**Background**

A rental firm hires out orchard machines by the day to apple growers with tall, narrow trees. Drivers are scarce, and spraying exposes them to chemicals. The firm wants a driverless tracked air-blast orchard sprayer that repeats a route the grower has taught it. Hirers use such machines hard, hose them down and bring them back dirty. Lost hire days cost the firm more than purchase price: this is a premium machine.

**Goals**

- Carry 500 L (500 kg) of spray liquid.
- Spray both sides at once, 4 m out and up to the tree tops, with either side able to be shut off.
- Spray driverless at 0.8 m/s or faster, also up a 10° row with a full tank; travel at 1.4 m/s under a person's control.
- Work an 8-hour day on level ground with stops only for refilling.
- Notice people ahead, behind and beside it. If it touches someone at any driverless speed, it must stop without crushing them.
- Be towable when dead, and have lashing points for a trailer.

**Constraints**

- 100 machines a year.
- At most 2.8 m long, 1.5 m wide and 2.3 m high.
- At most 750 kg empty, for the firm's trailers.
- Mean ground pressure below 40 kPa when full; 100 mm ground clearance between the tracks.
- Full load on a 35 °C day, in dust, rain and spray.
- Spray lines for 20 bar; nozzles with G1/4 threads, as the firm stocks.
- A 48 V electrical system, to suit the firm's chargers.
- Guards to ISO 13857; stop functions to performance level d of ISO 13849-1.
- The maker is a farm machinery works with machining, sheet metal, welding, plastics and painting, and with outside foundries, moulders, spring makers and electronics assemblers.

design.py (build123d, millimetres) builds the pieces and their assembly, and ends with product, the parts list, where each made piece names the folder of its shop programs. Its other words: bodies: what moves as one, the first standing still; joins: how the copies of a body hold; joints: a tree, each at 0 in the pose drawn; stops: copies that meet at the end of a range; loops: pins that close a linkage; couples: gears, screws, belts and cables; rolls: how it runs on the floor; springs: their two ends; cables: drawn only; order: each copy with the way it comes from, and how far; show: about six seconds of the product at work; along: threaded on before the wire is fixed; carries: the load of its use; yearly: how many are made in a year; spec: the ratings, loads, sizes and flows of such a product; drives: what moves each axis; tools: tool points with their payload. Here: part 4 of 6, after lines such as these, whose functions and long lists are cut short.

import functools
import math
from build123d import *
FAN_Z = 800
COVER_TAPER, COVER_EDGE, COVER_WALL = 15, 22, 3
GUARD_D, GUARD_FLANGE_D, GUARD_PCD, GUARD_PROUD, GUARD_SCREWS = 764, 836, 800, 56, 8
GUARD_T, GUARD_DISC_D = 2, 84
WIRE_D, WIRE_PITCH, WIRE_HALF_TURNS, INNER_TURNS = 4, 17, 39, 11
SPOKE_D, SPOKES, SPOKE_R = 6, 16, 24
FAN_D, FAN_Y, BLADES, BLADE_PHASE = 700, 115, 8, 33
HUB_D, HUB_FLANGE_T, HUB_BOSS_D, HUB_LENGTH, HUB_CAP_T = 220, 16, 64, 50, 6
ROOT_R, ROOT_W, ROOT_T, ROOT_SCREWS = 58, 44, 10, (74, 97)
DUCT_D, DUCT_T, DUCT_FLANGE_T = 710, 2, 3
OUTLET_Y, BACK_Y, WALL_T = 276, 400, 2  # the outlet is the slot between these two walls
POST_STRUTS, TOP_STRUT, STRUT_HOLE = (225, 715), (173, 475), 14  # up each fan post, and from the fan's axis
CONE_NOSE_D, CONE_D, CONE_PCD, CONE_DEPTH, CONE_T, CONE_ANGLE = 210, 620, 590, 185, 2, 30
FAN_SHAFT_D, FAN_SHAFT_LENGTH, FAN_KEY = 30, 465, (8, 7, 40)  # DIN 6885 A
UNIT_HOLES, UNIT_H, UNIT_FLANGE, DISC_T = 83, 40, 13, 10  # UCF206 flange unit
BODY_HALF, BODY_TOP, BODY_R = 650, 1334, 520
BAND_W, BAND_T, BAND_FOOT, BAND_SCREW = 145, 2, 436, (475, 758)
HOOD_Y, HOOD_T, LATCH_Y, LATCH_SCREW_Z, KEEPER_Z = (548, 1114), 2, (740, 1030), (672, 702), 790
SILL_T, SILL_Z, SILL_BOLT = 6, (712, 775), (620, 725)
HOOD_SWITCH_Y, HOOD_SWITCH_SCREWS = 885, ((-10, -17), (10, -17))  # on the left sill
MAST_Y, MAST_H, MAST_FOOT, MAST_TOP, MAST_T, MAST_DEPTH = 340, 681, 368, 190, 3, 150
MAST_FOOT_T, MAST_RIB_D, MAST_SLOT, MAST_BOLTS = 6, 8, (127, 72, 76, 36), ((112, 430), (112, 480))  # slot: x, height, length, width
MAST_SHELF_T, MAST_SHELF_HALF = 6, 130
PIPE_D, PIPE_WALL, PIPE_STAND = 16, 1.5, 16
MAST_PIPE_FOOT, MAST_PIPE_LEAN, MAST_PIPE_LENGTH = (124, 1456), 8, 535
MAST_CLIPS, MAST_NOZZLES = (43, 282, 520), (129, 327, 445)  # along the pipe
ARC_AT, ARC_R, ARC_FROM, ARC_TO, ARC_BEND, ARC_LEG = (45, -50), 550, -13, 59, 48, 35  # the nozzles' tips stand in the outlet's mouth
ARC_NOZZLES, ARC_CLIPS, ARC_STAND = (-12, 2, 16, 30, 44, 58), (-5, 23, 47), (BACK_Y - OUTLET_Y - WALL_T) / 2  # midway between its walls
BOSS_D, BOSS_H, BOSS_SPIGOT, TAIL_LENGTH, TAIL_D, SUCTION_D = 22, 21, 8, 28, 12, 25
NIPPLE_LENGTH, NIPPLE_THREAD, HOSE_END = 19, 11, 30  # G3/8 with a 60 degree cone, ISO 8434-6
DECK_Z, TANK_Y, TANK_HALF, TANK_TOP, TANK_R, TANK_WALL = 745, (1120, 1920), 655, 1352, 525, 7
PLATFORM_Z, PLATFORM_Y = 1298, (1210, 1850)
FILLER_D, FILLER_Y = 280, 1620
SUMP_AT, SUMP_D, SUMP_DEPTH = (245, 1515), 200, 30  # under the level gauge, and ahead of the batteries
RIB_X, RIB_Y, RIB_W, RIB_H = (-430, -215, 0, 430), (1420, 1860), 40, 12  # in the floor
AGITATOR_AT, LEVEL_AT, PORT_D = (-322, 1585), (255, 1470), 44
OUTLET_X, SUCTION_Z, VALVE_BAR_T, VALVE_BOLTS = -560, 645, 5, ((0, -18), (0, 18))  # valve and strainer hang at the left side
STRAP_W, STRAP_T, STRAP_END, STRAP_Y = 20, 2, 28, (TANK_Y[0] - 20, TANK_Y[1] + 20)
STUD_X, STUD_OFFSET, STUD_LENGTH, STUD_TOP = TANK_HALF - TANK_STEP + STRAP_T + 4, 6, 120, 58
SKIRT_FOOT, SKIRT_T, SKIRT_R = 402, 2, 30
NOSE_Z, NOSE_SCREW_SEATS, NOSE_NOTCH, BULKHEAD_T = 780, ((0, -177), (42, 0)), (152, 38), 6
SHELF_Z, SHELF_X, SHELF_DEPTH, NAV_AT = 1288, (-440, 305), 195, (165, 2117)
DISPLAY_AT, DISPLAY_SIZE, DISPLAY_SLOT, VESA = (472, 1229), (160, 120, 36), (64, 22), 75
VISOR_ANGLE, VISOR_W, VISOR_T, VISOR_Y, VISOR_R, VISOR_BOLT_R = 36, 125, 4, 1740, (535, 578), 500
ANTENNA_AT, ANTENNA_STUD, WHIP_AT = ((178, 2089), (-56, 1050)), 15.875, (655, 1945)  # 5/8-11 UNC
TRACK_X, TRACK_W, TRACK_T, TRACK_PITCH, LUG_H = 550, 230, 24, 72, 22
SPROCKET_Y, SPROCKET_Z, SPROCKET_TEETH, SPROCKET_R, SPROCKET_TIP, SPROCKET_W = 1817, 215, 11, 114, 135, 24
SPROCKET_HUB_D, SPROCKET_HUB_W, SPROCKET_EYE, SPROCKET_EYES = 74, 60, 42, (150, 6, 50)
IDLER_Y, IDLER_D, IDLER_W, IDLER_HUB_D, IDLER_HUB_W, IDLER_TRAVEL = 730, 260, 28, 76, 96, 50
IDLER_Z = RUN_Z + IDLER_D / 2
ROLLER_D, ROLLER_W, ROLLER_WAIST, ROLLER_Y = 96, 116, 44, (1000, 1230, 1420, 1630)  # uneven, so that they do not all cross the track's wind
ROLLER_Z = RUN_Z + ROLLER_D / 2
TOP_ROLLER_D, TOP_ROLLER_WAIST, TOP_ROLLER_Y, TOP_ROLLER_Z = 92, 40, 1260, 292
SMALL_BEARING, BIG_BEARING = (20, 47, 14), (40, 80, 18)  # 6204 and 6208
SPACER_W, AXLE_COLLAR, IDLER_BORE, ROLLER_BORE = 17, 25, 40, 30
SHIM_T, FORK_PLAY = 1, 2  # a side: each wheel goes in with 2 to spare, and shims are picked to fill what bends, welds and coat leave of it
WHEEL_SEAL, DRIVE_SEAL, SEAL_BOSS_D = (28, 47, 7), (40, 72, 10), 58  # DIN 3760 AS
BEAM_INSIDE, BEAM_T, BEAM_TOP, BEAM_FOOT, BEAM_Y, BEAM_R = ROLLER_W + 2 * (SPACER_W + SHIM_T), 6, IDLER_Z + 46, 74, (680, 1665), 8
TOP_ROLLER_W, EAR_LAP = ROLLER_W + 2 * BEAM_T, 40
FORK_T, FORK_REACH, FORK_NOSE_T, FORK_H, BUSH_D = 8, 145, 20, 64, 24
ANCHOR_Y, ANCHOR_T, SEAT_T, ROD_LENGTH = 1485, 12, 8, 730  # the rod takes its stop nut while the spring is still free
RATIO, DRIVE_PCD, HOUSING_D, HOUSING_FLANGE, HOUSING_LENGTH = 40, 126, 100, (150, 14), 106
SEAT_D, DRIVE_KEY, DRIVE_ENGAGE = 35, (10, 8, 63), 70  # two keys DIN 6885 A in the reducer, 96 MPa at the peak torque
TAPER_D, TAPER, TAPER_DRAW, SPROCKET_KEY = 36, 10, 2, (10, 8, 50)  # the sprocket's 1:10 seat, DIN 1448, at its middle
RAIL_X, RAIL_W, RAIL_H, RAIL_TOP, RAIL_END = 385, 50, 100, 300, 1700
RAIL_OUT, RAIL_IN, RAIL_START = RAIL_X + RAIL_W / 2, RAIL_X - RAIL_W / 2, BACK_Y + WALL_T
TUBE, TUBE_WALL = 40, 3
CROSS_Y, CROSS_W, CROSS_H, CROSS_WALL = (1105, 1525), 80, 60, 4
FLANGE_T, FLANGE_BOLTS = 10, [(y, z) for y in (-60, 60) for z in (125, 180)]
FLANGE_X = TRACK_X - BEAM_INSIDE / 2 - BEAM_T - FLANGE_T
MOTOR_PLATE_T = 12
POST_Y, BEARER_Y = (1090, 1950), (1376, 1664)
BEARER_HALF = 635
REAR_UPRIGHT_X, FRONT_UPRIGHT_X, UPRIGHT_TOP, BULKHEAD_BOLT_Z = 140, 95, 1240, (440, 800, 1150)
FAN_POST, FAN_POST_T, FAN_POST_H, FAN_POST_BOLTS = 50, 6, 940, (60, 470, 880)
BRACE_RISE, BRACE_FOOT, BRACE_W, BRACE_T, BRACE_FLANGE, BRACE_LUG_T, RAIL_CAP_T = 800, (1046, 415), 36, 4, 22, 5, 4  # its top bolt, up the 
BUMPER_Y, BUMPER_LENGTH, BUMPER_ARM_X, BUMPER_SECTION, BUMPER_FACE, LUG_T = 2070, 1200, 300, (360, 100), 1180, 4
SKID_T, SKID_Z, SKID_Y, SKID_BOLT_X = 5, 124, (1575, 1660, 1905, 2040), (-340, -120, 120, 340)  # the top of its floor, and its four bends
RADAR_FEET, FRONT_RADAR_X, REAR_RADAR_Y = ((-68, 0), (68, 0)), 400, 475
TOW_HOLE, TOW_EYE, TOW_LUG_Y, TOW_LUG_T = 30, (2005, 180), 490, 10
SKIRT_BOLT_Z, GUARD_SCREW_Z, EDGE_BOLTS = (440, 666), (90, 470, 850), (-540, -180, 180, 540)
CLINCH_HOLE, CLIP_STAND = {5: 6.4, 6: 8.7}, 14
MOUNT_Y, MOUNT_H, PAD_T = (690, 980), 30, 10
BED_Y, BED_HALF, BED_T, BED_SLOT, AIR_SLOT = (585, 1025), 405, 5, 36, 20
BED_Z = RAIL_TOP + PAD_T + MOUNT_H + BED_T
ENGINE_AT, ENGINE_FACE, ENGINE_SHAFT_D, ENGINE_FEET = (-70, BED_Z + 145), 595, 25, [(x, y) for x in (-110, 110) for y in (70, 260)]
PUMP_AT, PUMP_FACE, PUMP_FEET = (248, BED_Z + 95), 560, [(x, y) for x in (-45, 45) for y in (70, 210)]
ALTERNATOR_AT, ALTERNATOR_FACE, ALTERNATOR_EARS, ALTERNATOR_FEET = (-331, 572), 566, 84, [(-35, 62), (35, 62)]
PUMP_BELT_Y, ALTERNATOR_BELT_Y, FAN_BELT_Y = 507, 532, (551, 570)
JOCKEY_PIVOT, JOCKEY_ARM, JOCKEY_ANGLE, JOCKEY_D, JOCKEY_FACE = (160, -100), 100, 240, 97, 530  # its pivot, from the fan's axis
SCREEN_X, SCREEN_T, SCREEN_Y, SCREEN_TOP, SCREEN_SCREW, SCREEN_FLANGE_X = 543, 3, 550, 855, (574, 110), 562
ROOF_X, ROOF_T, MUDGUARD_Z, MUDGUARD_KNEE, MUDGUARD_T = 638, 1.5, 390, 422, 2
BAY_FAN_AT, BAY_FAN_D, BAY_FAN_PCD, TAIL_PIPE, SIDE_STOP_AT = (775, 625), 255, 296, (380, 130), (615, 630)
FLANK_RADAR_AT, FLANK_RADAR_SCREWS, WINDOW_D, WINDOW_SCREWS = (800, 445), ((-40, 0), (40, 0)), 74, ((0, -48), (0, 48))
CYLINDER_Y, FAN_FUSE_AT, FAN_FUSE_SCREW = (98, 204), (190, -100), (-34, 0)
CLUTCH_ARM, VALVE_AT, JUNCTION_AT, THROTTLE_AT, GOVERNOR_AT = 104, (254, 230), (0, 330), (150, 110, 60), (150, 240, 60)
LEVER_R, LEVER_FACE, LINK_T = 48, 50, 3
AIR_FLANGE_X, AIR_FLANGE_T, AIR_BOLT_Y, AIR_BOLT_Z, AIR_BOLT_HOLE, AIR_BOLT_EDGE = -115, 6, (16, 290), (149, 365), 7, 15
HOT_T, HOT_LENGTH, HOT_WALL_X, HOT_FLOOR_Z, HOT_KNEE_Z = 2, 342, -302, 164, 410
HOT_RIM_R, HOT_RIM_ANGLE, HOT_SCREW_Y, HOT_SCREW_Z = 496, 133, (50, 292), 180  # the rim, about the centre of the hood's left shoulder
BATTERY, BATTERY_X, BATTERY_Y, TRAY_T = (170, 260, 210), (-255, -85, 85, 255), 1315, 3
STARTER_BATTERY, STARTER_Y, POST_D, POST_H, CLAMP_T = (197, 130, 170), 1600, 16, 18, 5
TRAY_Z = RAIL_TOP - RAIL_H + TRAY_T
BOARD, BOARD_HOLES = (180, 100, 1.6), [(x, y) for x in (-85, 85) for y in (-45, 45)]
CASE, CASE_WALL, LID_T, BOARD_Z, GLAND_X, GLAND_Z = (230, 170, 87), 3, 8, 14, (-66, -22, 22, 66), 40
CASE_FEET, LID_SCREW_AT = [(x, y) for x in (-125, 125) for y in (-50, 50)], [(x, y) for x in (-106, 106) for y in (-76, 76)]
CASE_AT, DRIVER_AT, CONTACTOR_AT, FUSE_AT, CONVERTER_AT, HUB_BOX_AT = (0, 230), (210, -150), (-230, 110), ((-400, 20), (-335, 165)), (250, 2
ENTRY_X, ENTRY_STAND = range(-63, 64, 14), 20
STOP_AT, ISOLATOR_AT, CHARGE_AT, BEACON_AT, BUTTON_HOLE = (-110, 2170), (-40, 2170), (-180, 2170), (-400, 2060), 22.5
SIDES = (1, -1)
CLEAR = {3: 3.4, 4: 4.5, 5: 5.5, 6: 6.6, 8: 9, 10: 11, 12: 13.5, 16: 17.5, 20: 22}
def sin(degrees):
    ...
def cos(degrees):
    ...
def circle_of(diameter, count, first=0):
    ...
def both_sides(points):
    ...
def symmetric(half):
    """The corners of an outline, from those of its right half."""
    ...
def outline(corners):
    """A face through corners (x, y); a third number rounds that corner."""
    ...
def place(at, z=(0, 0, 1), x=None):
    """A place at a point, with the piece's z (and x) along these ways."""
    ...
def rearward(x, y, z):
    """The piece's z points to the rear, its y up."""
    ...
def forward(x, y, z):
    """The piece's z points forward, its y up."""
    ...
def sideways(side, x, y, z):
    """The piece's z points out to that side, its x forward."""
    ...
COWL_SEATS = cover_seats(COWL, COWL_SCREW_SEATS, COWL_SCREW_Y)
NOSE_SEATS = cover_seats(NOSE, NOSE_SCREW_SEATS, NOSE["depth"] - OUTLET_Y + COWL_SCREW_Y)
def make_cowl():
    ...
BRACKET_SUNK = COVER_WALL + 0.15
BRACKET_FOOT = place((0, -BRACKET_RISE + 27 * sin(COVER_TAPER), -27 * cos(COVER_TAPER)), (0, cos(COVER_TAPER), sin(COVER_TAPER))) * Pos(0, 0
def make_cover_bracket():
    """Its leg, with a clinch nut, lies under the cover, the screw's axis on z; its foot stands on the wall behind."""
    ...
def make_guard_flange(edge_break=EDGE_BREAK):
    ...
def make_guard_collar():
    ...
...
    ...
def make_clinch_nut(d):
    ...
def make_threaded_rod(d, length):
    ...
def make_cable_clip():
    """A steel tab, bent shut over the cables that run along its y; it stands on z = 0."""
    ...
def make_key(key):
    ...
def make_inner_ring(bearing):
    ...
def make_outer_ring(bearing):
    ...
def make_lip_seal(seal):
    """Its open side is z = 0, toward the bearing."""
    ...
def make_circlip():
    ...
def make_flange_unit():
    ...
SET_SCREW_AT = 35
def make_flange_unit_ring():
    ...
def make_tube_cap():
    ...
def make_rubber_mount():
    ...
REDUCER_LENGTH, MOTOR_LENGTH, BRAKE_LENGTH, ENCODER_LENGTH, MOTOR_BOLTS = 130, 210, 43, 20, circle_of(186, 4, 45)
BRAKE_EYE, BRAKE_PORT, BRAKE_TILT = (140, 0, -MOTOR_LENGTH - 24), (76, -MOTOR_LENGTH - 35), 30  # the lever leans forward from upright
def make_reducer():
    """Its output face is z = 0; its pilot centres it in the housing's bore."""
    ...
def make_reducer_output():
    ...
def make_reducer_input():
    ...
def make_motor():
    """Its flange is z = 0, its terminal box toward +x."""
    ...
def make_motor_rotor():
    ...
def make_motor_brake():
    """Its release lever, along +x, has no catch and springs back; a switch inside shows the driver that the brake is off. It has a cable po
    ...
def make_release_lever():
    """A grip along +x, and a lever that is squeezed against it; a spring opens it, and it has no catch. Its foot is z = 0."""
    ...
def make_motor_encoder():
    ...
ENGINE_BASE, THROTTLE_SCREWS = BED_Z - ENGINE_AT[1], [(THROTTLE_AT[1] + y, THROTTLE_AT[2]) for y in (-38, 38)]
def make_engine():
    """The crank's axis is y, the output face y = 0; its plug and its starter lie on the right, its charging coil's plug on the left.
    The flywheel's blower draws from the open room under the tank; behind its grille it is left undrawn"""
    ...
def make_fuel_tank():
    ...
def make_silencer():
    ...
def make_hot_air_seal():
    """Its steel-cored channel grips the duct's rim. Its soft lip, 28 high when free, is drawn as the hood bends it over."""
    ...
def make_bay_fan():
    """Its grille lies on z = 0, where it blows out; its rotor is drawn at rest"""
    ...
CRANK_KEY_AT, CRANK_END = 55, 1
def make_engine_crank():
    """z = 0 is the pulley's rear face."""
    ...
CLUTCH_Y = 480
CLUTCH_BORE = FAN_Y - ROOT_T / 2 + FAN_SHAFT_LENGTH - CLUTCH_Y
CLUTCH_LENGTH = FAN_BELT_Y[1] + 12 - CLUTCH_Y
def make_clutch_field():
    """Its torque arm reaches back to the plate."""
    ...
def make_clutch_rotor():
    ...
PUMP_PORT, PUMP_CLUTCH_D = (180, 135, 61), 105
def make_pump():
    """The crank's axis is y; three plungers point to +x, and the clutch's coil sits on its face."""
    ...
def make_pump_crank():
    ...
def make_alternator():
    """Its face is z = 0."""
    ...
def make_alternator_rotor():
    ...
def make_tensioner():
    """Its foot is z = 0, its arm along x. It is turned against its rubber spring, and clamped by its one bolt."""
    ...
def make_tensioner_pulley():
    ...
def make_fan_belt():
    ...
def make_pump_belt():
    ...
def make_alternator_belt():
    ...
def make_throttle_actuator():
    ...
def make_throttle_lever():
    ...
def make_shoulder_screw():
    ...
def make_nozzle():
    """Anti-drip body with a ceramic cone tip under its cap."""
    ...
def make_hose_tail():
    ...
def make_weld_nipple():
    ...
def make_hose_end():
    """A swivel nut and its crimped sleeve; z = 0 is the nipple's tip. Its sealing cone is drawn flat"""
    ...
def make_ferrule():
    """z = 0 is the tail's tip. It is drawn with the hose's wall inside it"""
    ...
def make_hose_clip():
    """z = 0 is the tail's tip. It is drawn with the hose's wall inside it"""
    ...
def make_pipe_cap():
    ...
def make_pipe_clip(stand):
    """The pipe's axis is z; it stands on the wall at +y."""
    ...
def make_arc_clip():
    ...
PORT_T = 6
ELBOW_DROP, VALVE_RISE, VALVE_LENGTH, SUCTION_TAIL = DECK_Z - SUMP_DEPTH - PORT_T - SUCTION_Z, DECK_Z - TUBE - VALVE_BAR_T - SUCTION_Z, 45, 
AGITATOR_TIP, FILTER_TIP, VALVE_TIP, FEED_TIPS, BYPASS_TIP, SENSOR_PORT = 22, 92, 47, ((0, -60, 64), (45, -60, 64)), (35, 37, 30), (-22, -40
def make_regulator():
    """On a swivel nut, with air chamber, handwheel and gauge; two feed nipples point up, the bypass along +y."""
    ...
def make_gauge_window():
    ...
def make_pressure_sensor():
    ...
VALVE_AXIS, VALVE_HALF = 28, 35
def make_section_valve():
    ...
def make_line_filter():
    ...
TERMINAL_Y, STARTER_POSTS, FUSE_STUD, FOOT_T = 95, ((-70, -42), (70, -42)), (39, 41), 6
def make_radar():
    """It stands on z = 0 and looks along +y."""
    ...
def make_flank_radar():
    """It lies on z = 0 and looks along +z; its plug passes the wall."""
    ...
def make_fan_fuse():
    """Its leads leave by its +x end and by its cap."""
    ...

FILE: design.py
def make_cable_entry():
    """A split frame with a rubber insert for each cable; these run along y."""
    half, depth = NOSE_NOTCH[0] / 2 - 2, NOSE_NOTCH[1] - 2
    return unit([block(-half, half, 14, 50, 0, depth, 2), block(-46, 46, -10, 20, 0, FOOT_T, 6)], [*[peg(12, (x, 14, ENTRY_STAND), (x, 50, ENTRY_STAND)) for x in ENTRY_X], *upright(CLEAR[6], TWO_FEET, 0, FOOT_T)])


def make_safety_edge():
    """A deep foam bumper, which backs up the radars; at its root it is as wide as the tracks. Its rail lies against the bar's front; its lugs lie on the bar's top, z = 0."""
    (depth, height), half = BUMPER_SECTION, TRACK_X + TRACK_W / 2
    with BuildPart() as part:
        with BuildSketch(Plane.XY.offset(LUG_T)):
            add(outline(symmetric([(half, TUBE / 2), (half, TUBE / 2 + 70, 80), (BUMPER_FACE / 2, TUBE / 2 + depth, 60)])))
        extrude(amount=-height)
        fillet(part.edges().filter_by(Plane.XY).filter_by(lambda edge: edge.center().Y > TUBE), 15)
        with BuildSketch():
            with Locations(*[(x, 0) for x in EDGE_BOLTS]):
                Rectangle(TUBE, TUBE)
                Circle(CLEAR[8] / 2, mode=Mode.SUBTRACT)
        extrude(amount=LUG_T)
    return part.part


# ================================================================ where the copies stand: the right side's first
def outboard(side, x, y, z):
    """The piece's z points out to that side, its y up."""
    return place((side * x, y, z), (side, 0, 0), (0, side, 0))


def across(x, y, z):
    """The piece's z points to the right, its x forward and its y up."""
    return sideways(1, x, y, z)


def downward(x, y, z):
    return Pos(x, y, z) * OVER


def out(distance):
    return Pos(0, 0, distance)


def spread(where, points, z=0):
    return [where * Pos(x, y, z) for x, y in points]


def key_at(shaft, d, key, z):
    return shaft * across(d / 2 - key[1] + 3, 0, z)


def panel(at):
    return forward(at[0], PANEL_Y, NOSE_Z + at[1])


OVER = Rot(180, 0, 0)
HAND = {1: "right", -1: "left"}
TIE_Z, CRADLE_Z, CROSS_Z = RAIL_TOP - TUBE / 2, DECK_Z - TUBE / 2, RAIL_TOP - RAIL_H - CROSS_H / 2
SIDE_TUBE_X = BEARER_HALF + TUBE / 2
FAN_POSTS = [place((RAIL_OUT, RAIL_START, RAIL_TOP + FAN_POST_H), (0, 0, -1), (-1, 0, 0)), Pos(-RAIL_OUT, RAIL_START, RAIL_TOP)]
BRACE_WAY = Vector(0, *BRACE_FOOT) - Vector(0, *BRACE_HEAD)
BRACES = [place(Vector(side * RAIL_OUT, *BRACE_HEAD) + BRACE_WAY / 2, (side, 0, 0), BRACE_WAY * side) for side in SIDES]
SKID_NUTS = [downward(x, y, z) for y, z in ((CROSS_Y[1], CROSS_Z - CROSS_H / 2), (BUMPER_Y, RAIL_TOP - TUBE)) for x in SKID_BOLT_X]
TUBE_CAPS = [*[way(side * SIDE_TUBE_X, y, CRADLE_Z) for way, y in zip((rearward, forward), SIDE_TUBE_Y) for side in SIDES], *[outboard(side, BUMPER_LENGTH / 2, BUMPER_Y, TIE_Z) for side in SIDES]]

# Wheels: name, piece, side, y, z, width. Each has two ends, with a bearing, a spacer, a shim and a bolt at each.
ROLLERS = [(f"{HAND[side]} roller {k + 1}", "Track roller", side, y, ROLLER_Z, ROLLER_W) for side in SIDES for k, y in enumerate(ROLLER_Y)]
TOP_ROLLERS = [(f"{HAND[side]} top roller", "Top roller", side, TOP_ROLLER_Y, TOP_ROLLER_Z, TOP_ROLLER_W) for side in SIDES]
IDLERS = [(f"{HAND[side]} idler", "Idler", side, IDLER_Y, IDLER_Z, IDLER_HUB_W) for side in SIDES]
WHEELS = ROLLERS + TOP_ROLLERS + IDLERS
hubs = lambda wheels: [across(w[2] * TRACK_X, w[3], w[4]) for w in wheels]
wheel_ends = lambda wheels, beyond: [hub * turn * out(w[5] / 2 + beyond) for w, hub in zip(wheels, hubs(wheels)) for turn in (Pos(), OVER)]
cheeks = lambda inside, t, y, z: [across(side * TRACK_X + x, y, z) for side in SIDES for x in (inside / 2, -inside / 2 - t)]
on_rod = lambda y, way=forward: [way(side * TRACK_X, y, IDLER_Z) for side in SIDES]
NOSE_Y = IDLER_Y + FORK_REACH

DRIVES = [outboard(side, RAIL_OUT, SPROCKET_Y, SPROCKET_Z) for side in SIDES]
SHAFTS = [drive * Rot(0, 0, 90 + side * (SPROCKET_PHASE - 90)) for side, drive in zip(SIDES, DRIVES)]
MOTORS = [drive * Rot(0, 0, 90) * out(-REDUCER_LENGTH) for drive in DRIVES]
BRAKES = [motor * Rot(0, 0, -BRAKE_TILT * side) for side, motor in zip(SIDES, MOTORS)]
DRIVE_KEYS = [key_at(shaft * Rot(0, 0, turn), SEAT_D, DRIVE_KEY, -DRIVE_ENGAGE / 2) for shaft in SHAFTS for turn in (0, 180)]

on_fan_axis = lambda y, way=rearward: way(0, y, FAN_Z)
IMPELLER = on_fan_axis(FAN_Y + ROOT_T / 2) * Rot(0, 0, BLADE_PHASE)
FAN_SHAFT = place((0, FAN_Y - ROOT_T / 2, FAN_Z), (0, 1, 0), (cos(BLADE_PHASE), 0, sin(BLADE_PHASE)))
FLANGE_UNITS = [on_fan_axis(BACK_Y - CONE_DEPTH), on_fan_axis(RAIL_START, forward)]
SPOKE_Y = 3 - GUARD_PROUD + (WIRE_D + SPOKE_D) / 2
SPOKE_PLACES = [place((x, SPOKE_Y, FAN_Z + z), (x, 0, z), (0, 1, 0)) for x, z in circle_of(2 * SPOKE_R, SPOKES)]
COWL_SCREWS = [on_fan_axis(0) * seat for seat in COWL_SEATS]
GUARD_WASHERS, STRUT_WASHERS = spread(on_fan_axis(-GUARD_T), circle_of(GUARD_PCD, GUARD_SCREWS)), spread(on_fan_axis(OUTLET_Y), STRUT_AT)

BOSSES = [p * across(PIPE_D / 2, 0, 0) for p in [on_arc_pipe(side, a) for side in SIDES for a in ARC_NOZZLES] + [on_mast_pipe(side, s) for side in SIDES for s in MAST_NOZZLES]]
ARC_PIPES = [way(side * ARC_AT[0], BACK_Y - ARC_STAND, FAN_Z + ARC_AT[1]) for side, way in zip(SIDES, (rearward, forward))]
NIPPLES = [pipe * place(end[2], (-1, 0, 0)) for pipe in ARC_PIPES for end in ARC_ENDS]
TAILS = [on_mast_pipe(side, 0) * OVER for side in SIDES]
pipe_clips = lambda on, spots: [on(side, s) * Rot(0, 0, 90 - 90 * side) for side in SIDES for s in spots]
VALVES = [forward(side * VALVE_AT[0], RAIL_START, FAN_Z + VALVE_AT[1]) for side in SIDES]
PORTS = [downward(*SUMP_AT, DECK_Z - SUMP_DEPTH), downward(*AGITATOR_AT, DECK_Z), Pos(*LEVEL_AT, PLATFORM_Z)]
ELBOW, OUTLET = PORTS[0] * out(PORT_T), Pos(OUTLET_X, SUMP_AT[1], SUCTION_Z)
STRAINER = OUTLET * rearward(0, -VALVE_LENGTH, 0)
FILLER = Pos(0, FILLER_Y, PLATFORM_Z)
LATCHES = [outboard(side, SILL_X, y, DECK_Z) for side in SIDES for y in LATCH_Y]
HOOD_SWITCH, BAY_FAN = outboard(-1, SILL_X, HOOD_SWITCH_Y, DECK_Z), across(-SCREEN_X, *BAY_FAN_AT)
FLANK_RADARS, GAUGE_WINDOW = [outboard(side, SCREEN_X + SCREEN_T, *FLANK_RADAR_AT) for side in SIDES], across(SCREEN_X + SCREEN_T, *GAUGE_AT)

ENGINE, CRANK = Pos(ENGINE_AT[0], ENGINE_FACE, ENGINE_AT[1]), forward(ENGINE_AT[0], PULLEY_Y[0], ENGINE_AT[1])
PUMP, ALTERNATOR = Pos(PUMP_AT[0], PUMP_FACE, PUMP_AT[1]), forward(ALTERNATOR_AT[0], ALTERNATOR_FACE, ALTERNATOR_AT[1])
THROTTLE, GOVERNOR, REGULATOR = ENGINE * across(*THROTTLE_AT), ENGINE * across(*GOVERNOR_AT), PUMP * Pos(PUMP_PORT)
FAN_FUSE = ENGINE * sideways(-1, 150, *FAN_FUSE_AT)
HOT_BOLTS = [ENGINE * across(AIR_FLANGE_X + AIR_FLANGE_T, y, z) for y, z in AIR_BOLTS]
HOT_SCREWS = [ENGINE * sideways(-1, HOT_T - HOT_WALL_X, y, HOT_SCREW_Z) for y in HOT_SCREW_Y]
LINK_PINS = [lever * Pos(0, LEVER_R, LEVER_FACE) for lever in (THROTTLE, GOVERNOR)]
belt_at = lambda y: rearward(ENGINE_AT[0], y, ENGINE_AT[1])
BELT_GUARDS = [Pos(side * RAIL_OUT, SCREEN_Y, BELT_GUARD_Z) * Rot(0, 90 - 90 * side, 0) for side in SIDES]
SCREEN_SCREWS = [outboard(side, SCREEN_X + SCREEN_T, SCREEN_SCREW[0], BELT_GUARD_Z + up * SCREEN_SCREW[1]) for side in SIDES for up in SIDES]
SCREEN_FLANGE_SCREWS = [rearward(side * SCREEN_FLANGE_X, SCREEN_FRONT - SCREEN_T, z) for side in SIDES for z in SKIRT_BOLT_Z]
TENSIONER = place((JOCKEY_PIVOT[0], RAIL_START, FAN_Z + JOCKEY_PIVOT[1]), (0, 1, 0), (cos(JOCKEY_ANGLE), 0, sin(JOCKEY_ANGLE)))
JOCKEY = TENSIONER * Pos(JOCKEY_ARM, 0)
# The bolt in a shaft's end has a wedge-lock washer; the key carries the torque.
SHAFT_ENDS = {10: [IMPELLER * out(ROOT_T + HUB_CAP_T), on_fan_axis(CLUTCH_Y + CLUTCH_LENGTH, forward)], 12: [*[shaft * out(HUB_AT + SPROCKET_HUB_W + WASHER_T) for shaft in SHAFTS], CRANK * OVER * out(WASHER_T)]}
SLOT_WASHERS = [downward(x, y, BED_Z - BED_T) for x, y in PUMP_BOLTS + BRACKET_BOLTS]

# The tips of the nipples: on the arc pipes, the valves, the filters, the regulator and the agitator. Then those of the mast's tails, and of the suction's.
HOSE_ENDS = [*[nipple * out(NIPPLE_LENGTH) for nipple in NIPPLES], *[valve * forward(0, VALVE_TIP, VALVE_AXIS) for valve in VALVES], *[valve * rearward(0, -VALVE_HALF - FILTER_TIP, VALVE_AXIS) for valve in VALVES],
             *[REGULATOR * Pos(tip) for tip in FEED_TIPS], REGULATOR * forward(*BYPASS_TIP), PORTS[1] * out(PORT_T + AGITATOR_TIP)]
FERRULES = [tail * out(TAIL_LENGTH) for tail in TAILS]
HOSE_CLIPS = [STRAINER * out(145), PUMP * Pos(180, 255, 40), OUTLET * across(SUCTION_TAIL, 0, 0), ELBOW * sideways(-1, SUCTION_TAIL, 0, ELBOW_DROP)]

HARNESS_X, HARNESS_Z, AERIAL_X = RAIL_IN - 8.5, RAIL_TOP - 20, 60
HARNESS_CROSSING = (RAIL_START + TUBE + CLIP_STAND, FAN_Z + 40)  # where it passes the right fan upright
BED_CLIP = Pos(-365, FAN_FUSE.position.Y, BED_Z) * Rot(0, 0, 90)
BRACE_CLIPS = [brace * place((side * (BRACE_LENGTH / 2 - 84), -BRACE_W / 2 - 2 * BRACE_T - 2, BRACE_T + 6 - BRACE_FLANGE), (0, -1, 0)) for side, brace in zip(SIDES, BRACES)]
CABLE_CLIPS = [  # what each is welded to, and where
    *[(f"Rail-{k}", place((side * RAIL_IN, y, HARNESS_Z), (-side, 0, 0), (0, 0, 1))) for k, side, y in ((1, 1, 680), (1, 1, 1160), (1, 1, 1600), (2, -1, 1160), (2, -1, 1600))],
    *[(f"Bearer-{k}", downward(AERIAL_X, y, DECK_Z - TUBE)) for k, y in enumerate(BEARER_Y, 1)],
    *[("Back plate-1", forward(RAIL_IN - 15, RAIL_START, z)) for z in (570, 720)], ("Engine bed-1", BED_CLIP), *zip(("Brace-1", "Brace-2"), BRACE_CLIPS),
    ("Fan upright-1", forward(FAN_UPRIGHT_X, RAIL_START + TUBE, HARNESS_CROSSING[1]) * Rot(0, 0, 90)),
]

CASES = [panel(CASE_AT), Pos(*NAV_AT, SHELF_Z) * Rot(0, 0, 180)]
GLANDS = [case * rearward(x, -CASE[1] / 2, GLAND_Z) for case in CASES for x in GLAND_X]
DRIVERS = [panel(at) for at in both_sides([DRIVER_AT])]
JUNCTIONS = [forward(JUNCTION_AT[0], RAIL_START, FAN_Z + JUNCTION_AT[1]), panel(HUB_BOX_AT)]
ANTENNAS = [Pos(*ANTENNA_AT[0], SHELF_Z + CASE[2] + LID_T), Pos(*ANTENNA_AT[1], BODY_TOP)]
WHIPS = [Pos(x, y, DECK_Z) for x, y in both_sides([WHIP_AT])]
DISPLAY, ISOLATOR, CHARGE = forward(DISPLAY_AT[0], PANEL_Y, DISPLAY_AT[1]), Pos(*ISOLATOR_AT, SHELF_Z - BULKHEAD_T), Pos(*CHARGE_AT, SHELF_Z - BULKHEAD_T)
BUTTONS = [Pos(*STOP_AT, SHELF_Z), *[outboard(side, SCREEN_X + SCREEN_T, *SIDE_STOP_AT) for side in SIDES]]
BEACON = Pos(*BEACON_AT, SHELF_Z)
PANEL_NUTS = [*[button * OVER * out(t) for button, t in zip(BUTTONS, (BULKHEAD_T, SCREEN_T, SCREEN_T))], ISOLATOR * out(BULKHEAD_T), CHARGE * out(BULKHEAD_T), BEACON * OVER * out(BULKHEAD_T)]
BUMPER = Pos(0, BUMPER_Y, RAIL_TOP)
RADARS = [*spread(BUMPER, both_sides([(FRONT_RADAR_X, 0)])), downward(0, REAR_RADAR_Y, RAIL_TOP - TUBE - WALL_T)]

FLANGE_SPOTS = [(side, mid + y, z) for side in SIDES for mid in CROSS_Y for y, z in FLANGE_BOLTS]
SKIRT_SPOTS = both_sides([(RAIL_X, z) for z in SKIRT_BOLT_Z])
STUD_SPOTS = both_sides([(STUD_X, STRAP_Y[0] - STUD_OFFSET), (STUD_X, STRAP_Y[1] + STUD_OFFSET)])
CLAMP_TOPS = [Pos(x, y, TRAY_Z + size[2] + CLAMP_T) for size, rods in ((BATTERY, CLAMP_RODS), (STARTER_BATTERY, STARTER_RODS)) for x, y in rods]
buffer_at = lambda x, y, size, turn, aside=0, up=0: Pos(x, y, TRAY_Z + up) * Rot(0, 0, turn) * Pos(aside, size / 2)
BUFFERS = [*[buffer_at(x, BATTERY_Y, BATTERY[1], turn) for x in BATTERY_X for turn in (0, 180)], *[buffer_at(side * BATTERY_X[-1], BATTERY_Y, BATTERY[0], -90 * side, up=TRAY_T) for side in SIDES],
           *[buffer_at(0, STARTER_Y, STARTER_BATTERY[1], turn) for turn in (0, 180)], *[buffer_at(0, STARTER_Y, STARTER_BATTERY[0], turn, 40) for turn in (90, 270)]]
BATTERY_FUSES = [Pos(BATTERY_X[0], BATTERY_Y + TERMINAL_Y, TRAY_Z + BATTERY[2]), Pos(0, STARTER_Y, TRAY_Z + STARTER_BATTERY[2]) * Pos(STARTER_POSTS[1]) * Rot(0, 0, 180)]
on_post = lambda k, end, turn: Pos(BATTERY_X[k], BATTERY_Y + end * TERMINAL_Y, TRAY_Z + BATTERY[2]) * Rot(0, 0, turn)
BOOTS = [*[post for k, end in enumerate((-1, 1, -1)) for post in (on_post(k, end, 0), on_post(k + 1, end, 180))], on_post(3, 1, 90), Pos(0, STARTER_Y, TRAY_Z + STARTER_BATTERY[2]) * Pos(STARTER_POSTS[0]) * Rot(0, 0, -90)]
SKIRT_NUTS = [way(x, y, z) for way, y in ((rearward, DECK_REAR), (forward, DECK_FRONT)) for x, z in SKIRT_SPOTS]
RIVET_NUTS = [*SKIRT_NUTS, *spread(on_fan_axis(DECK_REAR), SILL_BOLT_AT), *WHIPS, *[forward(x, BULKHEAD_Y, z) for x, z in BULKHEAD_BOLTS], *[BUMPER * Pos(x, 0) for x in BUMPER_NUT_X], *SKID_NUTS,
              *spread(on_fan_axis(RAIL_START), CONE_BOLTS)]
COVER_SCREWS = COWL_SCREWS + [NOSE_PLACE * seat for seat in NOSE_SEATS]
CLINCH_NUTS = [*[screw * OVER * out(BRACKET_SUNK + 3) for screw in COVER_SCREWS], *[screw * OVER * out(SCREEN_T + BELT_GUARD_T) for screw in SCREEN_SCREWS], *[screw * OVER * out(SCREEN_T + SKIRT_T) for screw in SCREEN_FLANGE_SCREWS],
               *[bolt * OVER * out(AIR_FLANGE_T + HOT_T) for bolt in HOT_BOLTS], *[screw * OVER * out(2 * HOT_T) for screw in HOT_SCREWS]]

# Each set of fasteners: its piece, and its places. Screws in tapped holes have a medium-strength locking patch (DIN 267-28).
FASTENERS = {
    "beams": ("Bolt M12x30", [outboard(side, FLANGE_X, y, z) * OVER for side, y, z in FLANGE_SPOTS]),
    "rollers": ("Bolt M12x25", wheel_ends(ROLLERS + TOP_ROLLERS, SPACER_W + SHIM_T + BEAM_T)),
    "idlers": ("Bolt M12x45", wheel_ends(IDLERS, SPACER_W + SHIM_T + FORK_T + BUSH_LENGTH + BUSH_HEAD)),
    "rod lock": ("Nut M20", on_rod(NOSE_Y + FORK_NOSE_T)),
    "tension lock": ("Nut M20", on_rod(SPRING_START - SEAT_T - 2 * HEXAGON[20][2])),
    "tension": ("Nut M20", on_rod(SPRING_START - SEAT_T - HEXAGON[20][2])),
    "stop": ("Nut M20", on_rod(ANCHOR_Y + ANCHOR_T)),  # these hold the spring's preload, and set the track's sag
    "stop lock": ("Nut M20", on_rod(ANCHOR_Y + ANCHOR_T + HEXAGON[20][2])),
    "motors": ("Cap screw M8x25", [p for motor in MOTORS for p in spread(motor, MOTOR_BOLTS, 14)]),
    "housings": ("Bolt M10x40", [p for drive in DRIVES for p in spread(drive, DRIVE_BOLTS, MOTOR_PLATE_T + HOUSING_FLANGE[1])]),
    "sprockets": ("Bolt M12x30", [end * out(LOCK_WASHER_T) for end in SHAFT_ENDS[12][:2]]),
    "batteries": ("Lock nut M8", CLAMP_TOPS),
    "battery nuts": ("Lock nut M8", [downward(x, y, TRAY_Z - TRAY_T) for x, y in CLAMP_RODS + STARTER_RODS]),
    "engine and pump": ("Bolt M10x25", [downward(x, y, BED_Z - BED_T) for x, y in ENGINE_BOLTS] + [washer * out(WASHER_M10) for washer in SLOT_WASHERS[:len(PUMP_BOLTS)]]),
    "bracket": ("Bolt M10x30", [Pos(x, y, BED_Z + BRACKET_T) for x, y in BRACKET_BOLTS]),
    "bracket nuts": ("Lock nut M10", [washer * out(WASHER_M10) for washer in SLOT_WASHERS[len(PUMP_BOLTS):]]),
    "alternator": ("Bolt M10x20", spread(ALTERNATOR * OVER, [(0, side * ALTERNATOR_EARS) for side in SIDES], BRACKET_T)),
    "engine pulley": ("Bolt M12x30", [SHAFT_ENDS[12][2] * out(LOCK_WASHER_T)]),
    "tensioner": ("Bolt M10x140", [TENSIONER * out(JOCKEY_FACE - RAIL_START)]),
    "throttle": ("Bolt M6x16", [ENGINE * across(THROTTLE_AT[0] + 4, y, z) for y, z in THROTTLE_SCREWS]),
    "mounts": ("Lock nut M10", [Pos(x, y, BED_Z) for x, y in MOUNT_AT]),
    "belt guards": ("Bolt M6x10", [outboard(side, RAIL_OUT + BELT_GUARD_T, RAIL_START + 30, RAIL_TOP + z) for side in SIDES for z in GUARD_SCREW_Z[:2]]),
    "screens": ("Bolt M6x10", SCREEN_SCREWS + SCREEN_FLANGE_SCREWS),
    "back plate": ("Bolt M10x25", spread(on_fan_axis(BACK_Y), POST_BOLT_AT)),
    "back plate nuts": ("Lock nut M10", spread(on_fan_axis(RAIL_START + FAN_POST_T, forward), POST_BOLT_AT)),
    "flange units": ("Bolt M10x25", [p for unit_place in FLANGE_UNITS for p in spread(unit_place, UNIT_BOLTS, UNIT_FLANGE)]),
    "collars": ("Set screw M6x8", [p * forward(0, FAN_SHAFT_D / 2 + 7.99, SET_SCREW_AT) for p in FLANGE_UNITS]),
    "shaft ends": ("Bolt M10x25", [end * out(LOCK_WASHER_T) for end in SHAFT_ENDS[10]]),
    "torque arm": ("Bolt M8x16", [forward(0, RAIL_START + 6, FAN_Z + CLUTCH_ARM)]),
    "blades": ("Cap screw M8x30", spread(IMPELLER, ROOT_HOLES, ROOT_T + HUB_CAP_T)),
    "struts, posts": ("Bolt M10x25", spread(on_fan_axis(RAIL_START + FAN_POST_T, forward), on_fan_posts(POST_STRUTS))),
    "struts, top": ("Bolt M10x20", spread(on_fan_axis(RAIL_START, forward), both_sides([TOP_STRUT]))),
    "struts, rear": ("Bolt M10x20", [washer * out(WASHER_M10) for washer in STRUT_WASHERS]),
    "cowl": ("Screw M6x12", [screw * out(WASHER_M6) for screw in COWL_SCREWS]),
    "guard": ("Screw M10x20", [washer * out(WASHER_M10) for washer in GUARD_WASHERS]),
    "arc clips": ("Screw M5x8", spread(on_fan_axis(RAIL_START, forward), ARC_CLIP_AT)),
    "mast clips": ("Screw M5x8", [forward(p.position.X, MAST_Y + MAST_T, p.position.Z) for p in MAST_CLIP_PLACES]),
    "valves": ("Bolt M6x12", spread(on_fan_axis(BACK_Y), VALVE_SCREW_AT)),
    "junction": ("Bolt M6x16", spread(JUNCTIONS[0], CONVERTER_FEET, FOOT_T)),
    "junction nuts": ("Lock nut M6", spread(on_fan_axis(BACK_Y), JUNCTION_SCREW_AT)),
    "sills, rear": ("Bolt M8x20", spread(on_fan_axis(BACK_Y), SILL_BOLT_AT)),
    "sill nuts": ("Lock nut M8", spread(on_fan_axis(RAIL_START + SILL_T, forward), SILL_BOLT_AT)),
    "sills, front": ("Bolt M8x20", spread(on_fan_axis(DECK_REAR - SILL_T), SILL_BOLT_AT)),
    "band": ("Bolt M8x20", [outboard(side, BODY_HALF, *BAND_SCREW) for side in SIDES]),
    "band nuts": ("Lock nut M8", [outboard(side, SILL_X - SILL_T, *BAND_SCREW) * OVER for side in SIDES]),
    "mast": ("Bolt M8x25", [Pos(x, y, MAST_Z) for x, y in both_sides(MAST_BOLTS)]),
    "mast nuts": ("Lock nut M8", [downward(x, y, BODY_TOP - BAND_T - MAST_SHELF_T) for x, y in both_sides(MAST_BOLTS)]),
    "straps": ("Lock nut M8", [downward(x, y, DECK_Z - TUBE) for x, y in STUD_SPOTS]),
    "skirts": ("Bolt M8x16", [seat * out(SKIRT_T) for seat in SKIRT_NUTS]),
    "bulkhead": ("Bolt M8x20", [forward(x, PANEL_Y, z) for x, z in BULKHEAD_BOLTS]),
    "panel": ("Bolt M6x12", [panel(at) * out(FOOT_T) for at in PANEL_M6]),
    "cases": ("Screw M5x12", [p for case in CASES for p in spread(case, CASE_FEET, FOOT_T)]),
    "boards": ("Cap screw M3x8", [p for case in CASES for p in spread(case, BOARD_HOLES, BOARD_Z + BOARD[2])]),
    "case lids": ("Cap screw M4x16", [p for case in CASES for p in spread(case, LID_SCREW_AT, CASE[2] + LID_T)]),
    "display": ("Screw M4x12", spread(DISPLAY * OVER, four(VESA / 2, VESA / 2), BULKHEAD_T)),
    "nose brackets": ("Screw M6x10", [bracket * BRACKET_FOOT for bracket in NOSE_BRACKETS]),
    "nose": ("Screw M6x12", [NOSE_PLACE * seat * out(WASHER_M6) for seat in NOSE_SEATS]),
    "visor": ("Bolt M6x20", [forward(x, PANEL_Y, z) for x, z in VISOR_BOLTS]),
    "visor nuts": ("Lock nut M6", [rearward(x, BULKHEAD_Y - VISOR_T, z) for x, z in VISOR_BOLTS]),
    "latches": ("Screw M6x10", [p for latch in LATCHES for p in spread(latch, [(0, z - DECK_Z) for z in LATCH_SCREW_Z], 3)]),
    "keepers": ("Screw M5x8", [latch * Pos(0, KEEPER_Z - DECK_Z, HOOD_T + 2) for latch in LATCHES]),
    "safety edge": ("Bolt M8x20", [BUMPER * Pos(x, 0, LUG_T) for x in EDGE_BOLTS]),
    "radars": ("Bolt M8x20", [p for radar in RADARS for p in spread(radar, RADAR_FEET, LUG_T)]),
    "radar nuts": ("Lock nut M8", spread(RADARS[-1] * OVER, RADAR_FEET, WALL_T)),
    "outlet valve": ("Bolt M6x16", spread(OUTLET, VALVE_BOLTS, VALVE_RISE + VALVE_BAR_T)),
    "hood switch": ("Screw M5x12", spread(HOOD_SWITCH, HOOD_SWITCH_SCREWS)),
    "bay fan": ("Screw M6x12", spread(BAY_FAN * OVER, BAY_FAN_BOLTS, SCREEN_T)),
    "flank radars": ("Screw M6x12", [p for radar in FLANK_RADARS for p in spread(radar * OVER, FLANK_RADAR_SCREWS, SCREEN_T)]),
    "gauge window": ("Screw M5x8", spread(GAUGE_WINDOW * OVER, WINDOW_SCREWS, SCREEN_T)),
    "fan fuse": ("Bolt M6x16", spread(FAN_FUSE, [FAN_FUSE_SCREW], 4)),
    "braces": ("Bolt M10x25", [outboard(side, RAIL_OUT + BRACE_T, *at) for side in SIDES for at in (BRACE_HEAD, BRACE_FOOT)]),
    "brace nuts": ("Lock nut M10", [outboard(side, RAIL_OUT - t, *at) * OVER for side in SIDES for at, t in ((BRACE_HEAD, FAN_POST_T), (BRACE_FOOT, BRACE_LUG_T))]),
    "skid plate": ("Bolt M8x20", [seat * out(SKID_T) for seat in SKID_NUTS]),
    "release lever": ("Bolt M6x16", [forward(x, PANEL_Y, z) for x, z in RELEASE_BOLTS]),
    "hot air floor": ("Bolt M6x16", HOT_BOLTS[:2]),
    "hot air duct": ("Bolt M6x16", HOT_BOLTS[2:]),
    "hot air wall": ("Bolt M6x10", HOT_SCREWS),
    "cone": ("Bolt M8x20", spread(on_fan_axis(BACK_Y - CONE_T), CONE_BOLTS)),
}


def places_of(piece):
    return [p for name, places in FASTENERS.values() if name == piece for p in places]


def at_all(places, piece):
    return [p * piece for p in places]


if __name__ == "__main__":
    assembly = Compound(children=[
        *at_all([forward(side * RAIL_X, RAIL_START, RAIL_TOP - RAIL_H / 2) for side in SIDES], make_rail()),  # Rail
        *at_all([rearward(side * RAIL_X, RAIL_START, RAIL_TOP - RAIL_H / 2) for side in SIDES], make_rail_cap()),  # Rail cap
        *at_all([across(-FLANGE_X, y, CROSS_Z) for y in CROSS_Y], make_cross_beam()),  # Cross beam
        *at_all([across(x, y, IDLER_Z) for x in (FLANGE_X, -FLANGE_X - FLANGE_T) for y in CROSS_Y], make_beam_flange()),  # Beam flange
        across(-RAIL_IN, RAIL_START + TUBE / 2, TIE_Z) * make_rear_tie(),  # Rear tie-1
        across(-RAIL_OUT, POST_Y[1], TIE_Z) * make_front_tie(),  # Front tie-1
        *at_all([across(x, SPROCKET_Y, SPROCKET_Z) for x in (RAIL_OUT, -RAIL_OUT - MOTOR_PLATE_T)], make_motor_plate()),  # Motor plate
        *at_all([Pos(side * RAIL_X, y, RAIL_TOP) * Rot(0, 0, turn) for y, turn in zip(POST_Y, (180, 0)) for side in SIDES], make_post()),  # Post
        *at_all([outboard(side, -BEARER_HALF, y, CRADLE_Z) for side, y in zip((-1, 1), POST_Y)], make_end_bearer()),  # End bearer
        *at_all([across(-BEARER_HALF, y, CRADLE_Z) for y in BEARER_Y], make_bearer()),  # Bearer
        *at_all([forward(side * SIDE_TUBE_X, SIDE_TUBE_Y[0], CRADLE_Z) for side in SIDES], make_side_tube()),  # Side tube
        *at_all([forward(side * BUMPER_ARM_X, DECK_FRONT, TIE_Z) for side in SIDES], make_bumper_arm()),  # Bumper arm
        across(-BUMPER_LENGTH / 2, BUMPER_Y, TIE_Z) * make_bumper_bar(),  # Bumper bar-1
        *at_all([across(side * RAIL_X - TOW_LUG_T / 2, TOW_LUG_Y, RAIL_TOP - RAIL_H) for side in SIDES], make_tow_lug()),  # Tow lug
        OUTLET * out(VALVE_RISE) * make_valve_bar(),  # Valve bar-1
        ANTENNAS[1] * make_antenna_bracket(),  # Antenna bracket-1
        *at_all(FAN_POSTS, make_fan_post()),  # Fan post
        *at_all(BRACES, make_brace()),  # Brace
        *at_all([across(x, *BRACE_FOOT) for x in (RAIL_OUT - BRACE_LUG_T, -RAIL_OUT)], make_brace_lug()),  # Brace lug
        across(FAN_POST_T - RAIL_OUT, RAIL_START + FAN_POST_T + TUBE / 2, RAIL_TOP + FAN_POST_H - TUBE / 2) * make_mast_tie(),  # Mast tie-1
        *at_all([Pos(side * FAN_UPRIGHT_X, RAIL_START + TUBE / 2, RAIL_TOP) for side in SIDES], make_fan_upright()),  # Fan upright
        *at_all([Pos(side * REAR_UPRIGHT_X, DECK_REAR - TUBE / 2, DECK_Z - TUBE) for side in SIDES], make_rear_upright()),  # Rear upright
        *at_all([Pos(side * FRONT_UPRIGHT_X, DECK_FRONT + TUBE / 2, RAIL_TOP - TUBE) for side in SIDES], make_front_upright()),  # Front upright
        rearward(0, DECK_REAR - TUBE, DECK_Z - TUBE) * make_heat_shield(),  # Heat shield-1
        Pos(0, RAIL_START, RAIL_TOP - TUBE - WALL_T) * make_belt_pan(),  # Belt pan-1
        *at_all([Pos(side * RAIL_OUT, (SCREEN_Y + DECK_REAR) / 2) * Rot(0, 0, 90 - 90 * side) for side in SIDES], make_mudguard()),  # Mudguard
        Pos(0, SPROCKET_Y, 0) * make_skid_plate(),  # Skid plate-1

        *at_all([Pos(side * RIB_X[3], BEARER_Y[1], DECK_Z) for side in SIDES], make_tank_key()),  # Tank key
        *at_all([where for _, where in CABLE_CLIPS], make_cable_clip()),  # Cable clip
        *at_all([Pos(x, y, RAIL_TOP) for x, y in MOUNT_AT], make_mount_pad()),  # Mount pad
        Pos(0, BATTERY_Y, TRAY_Z - TRAY_T) * make_battery_tray(),  # Battery tray-1
        *at_all(RIVET_NUTS, make_rivet_nut()),  # Rivet nut M8
        *at_all(TUBE_CAPS, make_tube_cap()),  # Tube cap
        BUMPER * make_safety_edge(),  # Safety edge-1
        *at_all(RADARS, make_radar()),  # Radar

        *at_all([Pos(side * TRACK_X, IDLER_Y, BEAM_TOP) for side in SIDES], make_track_beam()),  # Track beam
        *at_all([outboard(side, FLANGE_X + FLANGE_T + BEAM_T, y, z) for side, y, z in FLANGE_SPOTS], make_weld_nut(12)),  # Weld nut M12
        *at_all(cheeks(BEAM_INSIDE + 2 * BEAM_T, BEAM_T, TOP_ROLLER_Y, TOP_ROLLER_Z), make_roller_ear()),  # Roller ear
        *at_all(on_rod(ANCHOR_Y), make_spring_anchor()),  # Spring anchor
        *at_all(on_rod(ANCHOR_Y, rearward) + on_rod(SPRING_START - SEAT_T), make_spring_seat()),  # Spring seat
        *at_all(on_rod(ANCHOR_Y, rearward), make_spring_guide()),  # Spring guide
        *at_all(on_rod(SPRING_START), make_recoil_spring()),  # Recoil spring
        *at_all(on_rod(NOSE_Y, rearward), make_threaded_rod(20, ROD_LENGTH)),  # Tension rod
        *at_all(on_rod(NOSE_Y), make_fork_nose()),  # Fork nose
        *at_all(cheeks(FORK_INSIDE, FORK_T, IDLER_Y, IDLER_Z), make_fork_cheek()),  # Fork cheek
        *at_all(wheel_ends(IDLERS, SPACER_W + SHIM_T + FORK_T), make_guide_bush()),  # Guide bush
        *at_all(hubs(ROLLERS), make_track_roller()),  # Track roller
        *at_all(hubs(TOP_ROLLERS), make_top_roller()),  # Top roller
        *at_all(hubs(IDLERS), make_idler()),  # Idler
        *at_all(hubs(ROLLERS), make_roller_axle()),  # Roller axle
        *at_all(hubs(TOP_ROLLERS), make_top_axle()),  # Top axle
        *at_all(hubs(IDLERS), make_idler_axle()),  # Idler axle
        *at_all(wheel_ends(WHEELS, -SMALL_BEARING[2]), make_inner_ring(SMALL_BEARING)),  # Wheel bearing inner
        *at_all(wheel_ends(WHEELS, -SMALL_BEARING[2]), make_outer_ring(SMALL_BEARING)),  # Wheel bearing outer
        *at_all(wheel_ends(WHEELS, 0), make_spacer()),  # Spacer
        *at_all(wheel_ends(WHEELS, SPACER_W), make_shim()),  # Shim
        *at_all(wheel_ends(WHEELS, 0), make_lip_seal(WHEEL_SEAL)),  # Wheel seal
        *at_all([across(side * TRACK_X, 0, 0) for side in SIDES], make_track()),  # Track

        *at_all(MOTORS, make_motor()),  # Motor
        *at_all(MOTORS, make_motor_rotor()),  # Motor rotor
        *at_all(BRAKES, make_motor_brake()),  # Motor brake
        *at_all(MOTORS, make_motor_encoder()),  # Motor encoder
        RELEASE * make_release_lever(),  # Release lever-1
        *at_all(DRIVES, make_reducer()),  # Reducer
        *at_all([motor * out(REDUCER_LENGTH) for motor in MOTORS], make_reducer_input()),  # Reducer input
        *at_all(SHAFTS, make_reducer_output()),  # Reducer output
        *at_all(DRIVES, make_bearing_housing()),  # Bearing housing
        *at_all([drive * out(z) for drive in DRIVES for z in BEARING_AT], make_inner_ring(BIG_BEARING)),  # Sprocket bearing inner
        *at_all([drive * out(z) for drive in DRIVES for z in BEARING_AT], make_outer_ring(BIG_BEARING)),  # Sprocket bearing outer
        *at_all([drive * out(BEARING_AT[0] + BIG_BEARING[2]) for drive in DRIVES], make_bearing_sleeve()),  # Bearing sleeve
        *at_all([drive * out(BEARING_AT[0]) for drive in DRIVES], make_circlip()),  # Circlip
        *at_all([drive * out(SEAL_AT) for drive in DRIVES], make_lip_seal(DRIVE_SEAL)),  # Lip seal
        *at_all(SHAFTS, make_sprocket_shaft()),  # Sprocket shaft
        *at_all(DRIVE_KEYS, make_key(DRIVE_KEY)),  # Key 10x8x63
        *at_all([key_at(shaft, TAPER_D, SPROCKET_KEY, SPROCKET_AT) for shaft in SHAFTS], make_key(SPROCKET_KEY)),  # Key 10x8x50
        *at_all([shaft * out(SPROCKET_AT) for shaft in SHAFTS], make_sprocket()),  # Sprocket
        *at_all([*[shaft * out(HUB_AT + SPROCKET_HUB_W) for shaft in SHAFTS], CRANK * OVER], make_end_washer()),  # End washer
        *at_all(SHAFT_ENDS[10], make_lock_washer(10)),  # Lock washer M10
        *at_all(SHAFT_ENDS[12], make_lock_washer(12)),  # Lock washer M12

        *at_all([Pos(x, y, RAIL_TOP + PAD_T) for x, y in MOUNT_AT], make_rubber_mount()),  # Rubber mount
        Pos(0, BED_Y[0], BED_Z) * make_engine_bed(),  # Engine bed-1
        ENGINE * make_engine(),  # Engine-1
        ENGINE * make_fuel_tank(),  # Fuel tank-1
        ENGINE * make_silencer(),  # Silencer-1
        ENGINE * make_hot_air_duct(),  # Hot air duct-1
        ENGINE * make_hot_air_wall(),  # Hot air wall-1
        ENGINE * make_hot_air_floor(),  # Hot air floor-1
        ENGINE * make_hot_air_seal(),  # Hot air seal-1
        CRANK * make_engine_crank(),  # Engine crank-1
        CRANK * make_engine_pulley(),  # Engine pulley-1
        *at_all([*[key_at(FAN_SHAFT, FAN_SHAFT_D, FAN_KEY, z) for z in FAN_KEYS_AT], key_at(CRANK, ENGINE_SHAFT_D, FAN_KEY, CRANK_KEY_AT)], make_key(FAN_KEY)),  # Key 8x7x40
        THROTTLE * make_throttle_actuator(),  # Throttle actuator-1
        THROTTLE * make_throttle_lever(),  # Throttle lever-1
        GOVERNOR * make_throttle_lever(),  # Governor lever-1
        LINK_PINS[0] * out(0.2) * make_throttle_link(),  # Throttle link-1
        *at_all(LINK_PINS, make_shoulder_screw()),  # Shoulder screw
        PUMP * make_pump(),  # Pump-1
        PUMP * forward(0, 0, 0) * make_pump_crank(),  # Pump crank-1
        REGULATOR * make_regulator(),  # Regulator-1
        REGULATOR * place(SENSOR_PORT, (-1, 0, 0)) * make_pressure_sensor(),  # Pressure sensor-1
        Pos(ALTERNATOR_AT[0], ALTERNATOR_FACE, BED_Z) * make_alternator_bracket(),  # Alternator bracket-1
        ALTERNATOR * make_alternator(),  # Alternator-1
        ALTERNATOR * make_alternator_rotor(),  # Alternator rotor-1
        *at_all(SLOT_WASHERS + STRUT_WASHERS + GUARD_WASHERS, make_slot_washer()),  # Washer M10
        TENSIONER * make_tensioner(),  # Tensioner-1
        JOCKEY * make_tensioner_pulley(),  # Tensioner pulley-1
        *at_all([belt_at(y) for y in FAN_BELT_Y], make_fan_belt()),  # Fan belt
        belt_at(PUMP_BELT_Y) * make_pump_belt(),  # Pump belt-1
        belt_at(ALTERNATOR_BELT_Y) * make_alternator_belt(),  # Alternator belt-1
        *at_all(BELT_GUARDS, make_belt_guard()),  # Belt guard
        Pos(SCREEN_X, 0, 0) * make_right_screen(),  # Right screen-1
        Pos(-SCREEN_X, 0, 0) * make_left_screen(),  # Left screen-1
        BAY_FAN * make_bay_fan(),  # Bay fan-1
        FAN_FUSE * make_fan_fuse(),  # Fan fuse-1
        GAUGE_WINDOW * make_gauge_window(),  # Gauge window-1
        *at_all(FLANK_RADARS, make_flank_radar()),  # Flank radar

        on_fan_axis(RAIL_START) * make_back_plate(),  # Back plate-1
        on_fan_axis(BACK_Y) * make_bearing_disc(),  # Bearing disc-1
        on_fan_axis(BACK_Y - CONE_DEPTH, forward) * make_cone(),  # Cone-1
        on_fan_axis(BACK_Y - CONE_DEPTH + CONE_T, forward) * make_nose_disc(),  # Nose disc-1
        on_fan_axis(BACK_Y) * make_deflector(),  # Deflector-1
        *at_all([Pos(x, RAIL_START, SCREEN_TOP + 2) for x in (RAIL_OUT + 2, -ROOF_X)], make_guard_roof()),  # Guard roof
        Pos(0, RAIL_START, BODY_TOP - BAND_T) * make_mast_shelf(),  # Mast shelf-1
        *at_all(FLANGE_UNITS, make_flange_unit()),  # Flange unit
        *at_all(FLANGE_UNITS, make_flange_unit_ring()),  # Flange unit ring
        FAN_SHAFT * make_fan_shaft(),  # Fan shaft-1
        on_fan_axis(CLUTCH_Y, forward) * make_clutch_field(),  # Clutch field-1
        FAN_SHAFT * out(FAN_SHAFT_LENGTH - CLUTCH_BORE) * make_clutch_rotor(),  # Clutch rotor-1
        IMPELLER * make_fan_hub(),  # Fan hub-1
        *at_all([IMPELLER * Rot(0, 0, 360 * k / BLADES) * out(ROOT_T / 2) for k in range(BLADES)], make_blade()),  # Blade
        IMPELLER * out(ROOT_T) * make_hub_cap(),  # Hub cap-1
        *at_all(spread(on_fan_axis(BACK_Y), STRUT_AT), make_strut()),  # Strut
        on_fan_axis(OUTLET_Y + WALL_T) * make_outlet_wall(),  # Outlet wall-1
        on_fan_axis(OUTLET_Y) * make_duct(),  # Duct-1
        on_fan_axis(COVER_WALL + DUCT_FLANGE_T) * make_duct_flange(),  # Duct flange-1
        *at_all(spread(on_fan_axis(COVER_WALL + DUCT_FLANGE_T, forward), circle_of(GUARD_PCD, GUARD_SCREWS)), make_weld_nut(10)),  # Weld nut M10
        on_fan_axis(OUTLET_Y + WALL_T, forward) * make_outlet_guard(),  # Outlet guard-1
        *at_all(CLINCH_NUTS, make_clinch_nut(6)),  # Clinch nut M6
        *at_all([screw * out(-BRACKET_SUNK) for screw in COWL_SCREWS] + NOSE_BRACKETS, make_cover_bracket()),  # Cover bracket
        *at_all(COVER_SCREWS, make_washer()),  # Washer M6
        on_fan_axis(0) * make_cowl(),  # Cowl-1
        on_fan_axis(0) * make_guard_flange(),  # Guard flange-1
        on_fan_axis(-GUARD_T) * Rot(0, 0, 180 / SPOKES) * make_guard_collar(),  # Guard collar-1
        *at_all(SPOKE_PLACES, make_guard_spoke()),  # Guard spoke
        on_fan_axis(3 - GUARD_PROUD) * make_inner_guard_wire(),  # Inner guard wire-1
        on_fan_axis(3 - GUARD_PROUD) * make_outer_guard_wire(),  # Outer guard wire-1
        on_fan_axis(SPOKE_Y - SPOKE_D / 2) * make_guard_disc(),  # Guard disc-1
        forward(0, BACK_Y, BODY_TOP) * make_band(),  # Band-1

        Pos(0, MAST_Y, BODY_TOP) * make_mast_foot(),  # Mast foot-1
        Pos(0, MAST_Y, MAST_Z) * make_mast(),  # Mast-1
        Pos(0, MAST_Y - MAST_RIB_D / 2, MAST_Z) * make_mast_rib(),  # Mast rib-1
        *at_all(ARC_PIPES, make_arc_pipe()),  # Arc pipe
        *at_all([on_mast_pipe(side, 0) for side in SIDES], make_mast_pipe()),  # Mast pipe
        *at_all([on_mast_pipe(side, MAST_PIPE_LENGTH) for side in SIDES], make_pipe_cap()),  # Pipe cap
        *at_all(TAILS, make_hose_tail()),  # Hose tail
        *at_all(NIPPLES, make_weld_nipple()),  # Weld nipple
        *at_all(BOSSES, make_nozzle_boss()),  # Nozzle boss
        *at_all([boss * out(BOSS_H) for boss in BOSSES], make_nozzle()),  # Nozzle
        *at_all(pipe_clips(on_mast_pipe, MAST_CLIPS), make_pipe_clip(PIPE_STAND)),  # Pipe clip
        *at_all(pipe_clips(on_arc_pipe, ARC_CLIPS), make_arc_clip()),  # Arc clip
        *at_all(VALVES, make_section_valve()),  # Section valve
        *at_all([valve * rearward(0, -VALVE_HALF, VALVE_AXIS) for valve in VALVES], make_line_filter()),  # Line filter
        *at_all(FERRULES, make_ferrule()),  # Ferrule
        *at_all(HOSE_ENDS, make_hose_end()),  # Hose end
        *at_all(HOSE_CLIPS, make_hose_clip()),  # Hose clip

        Pos(0, TANK_MID, DECK_Z) * make_tank(),  # Tank-1
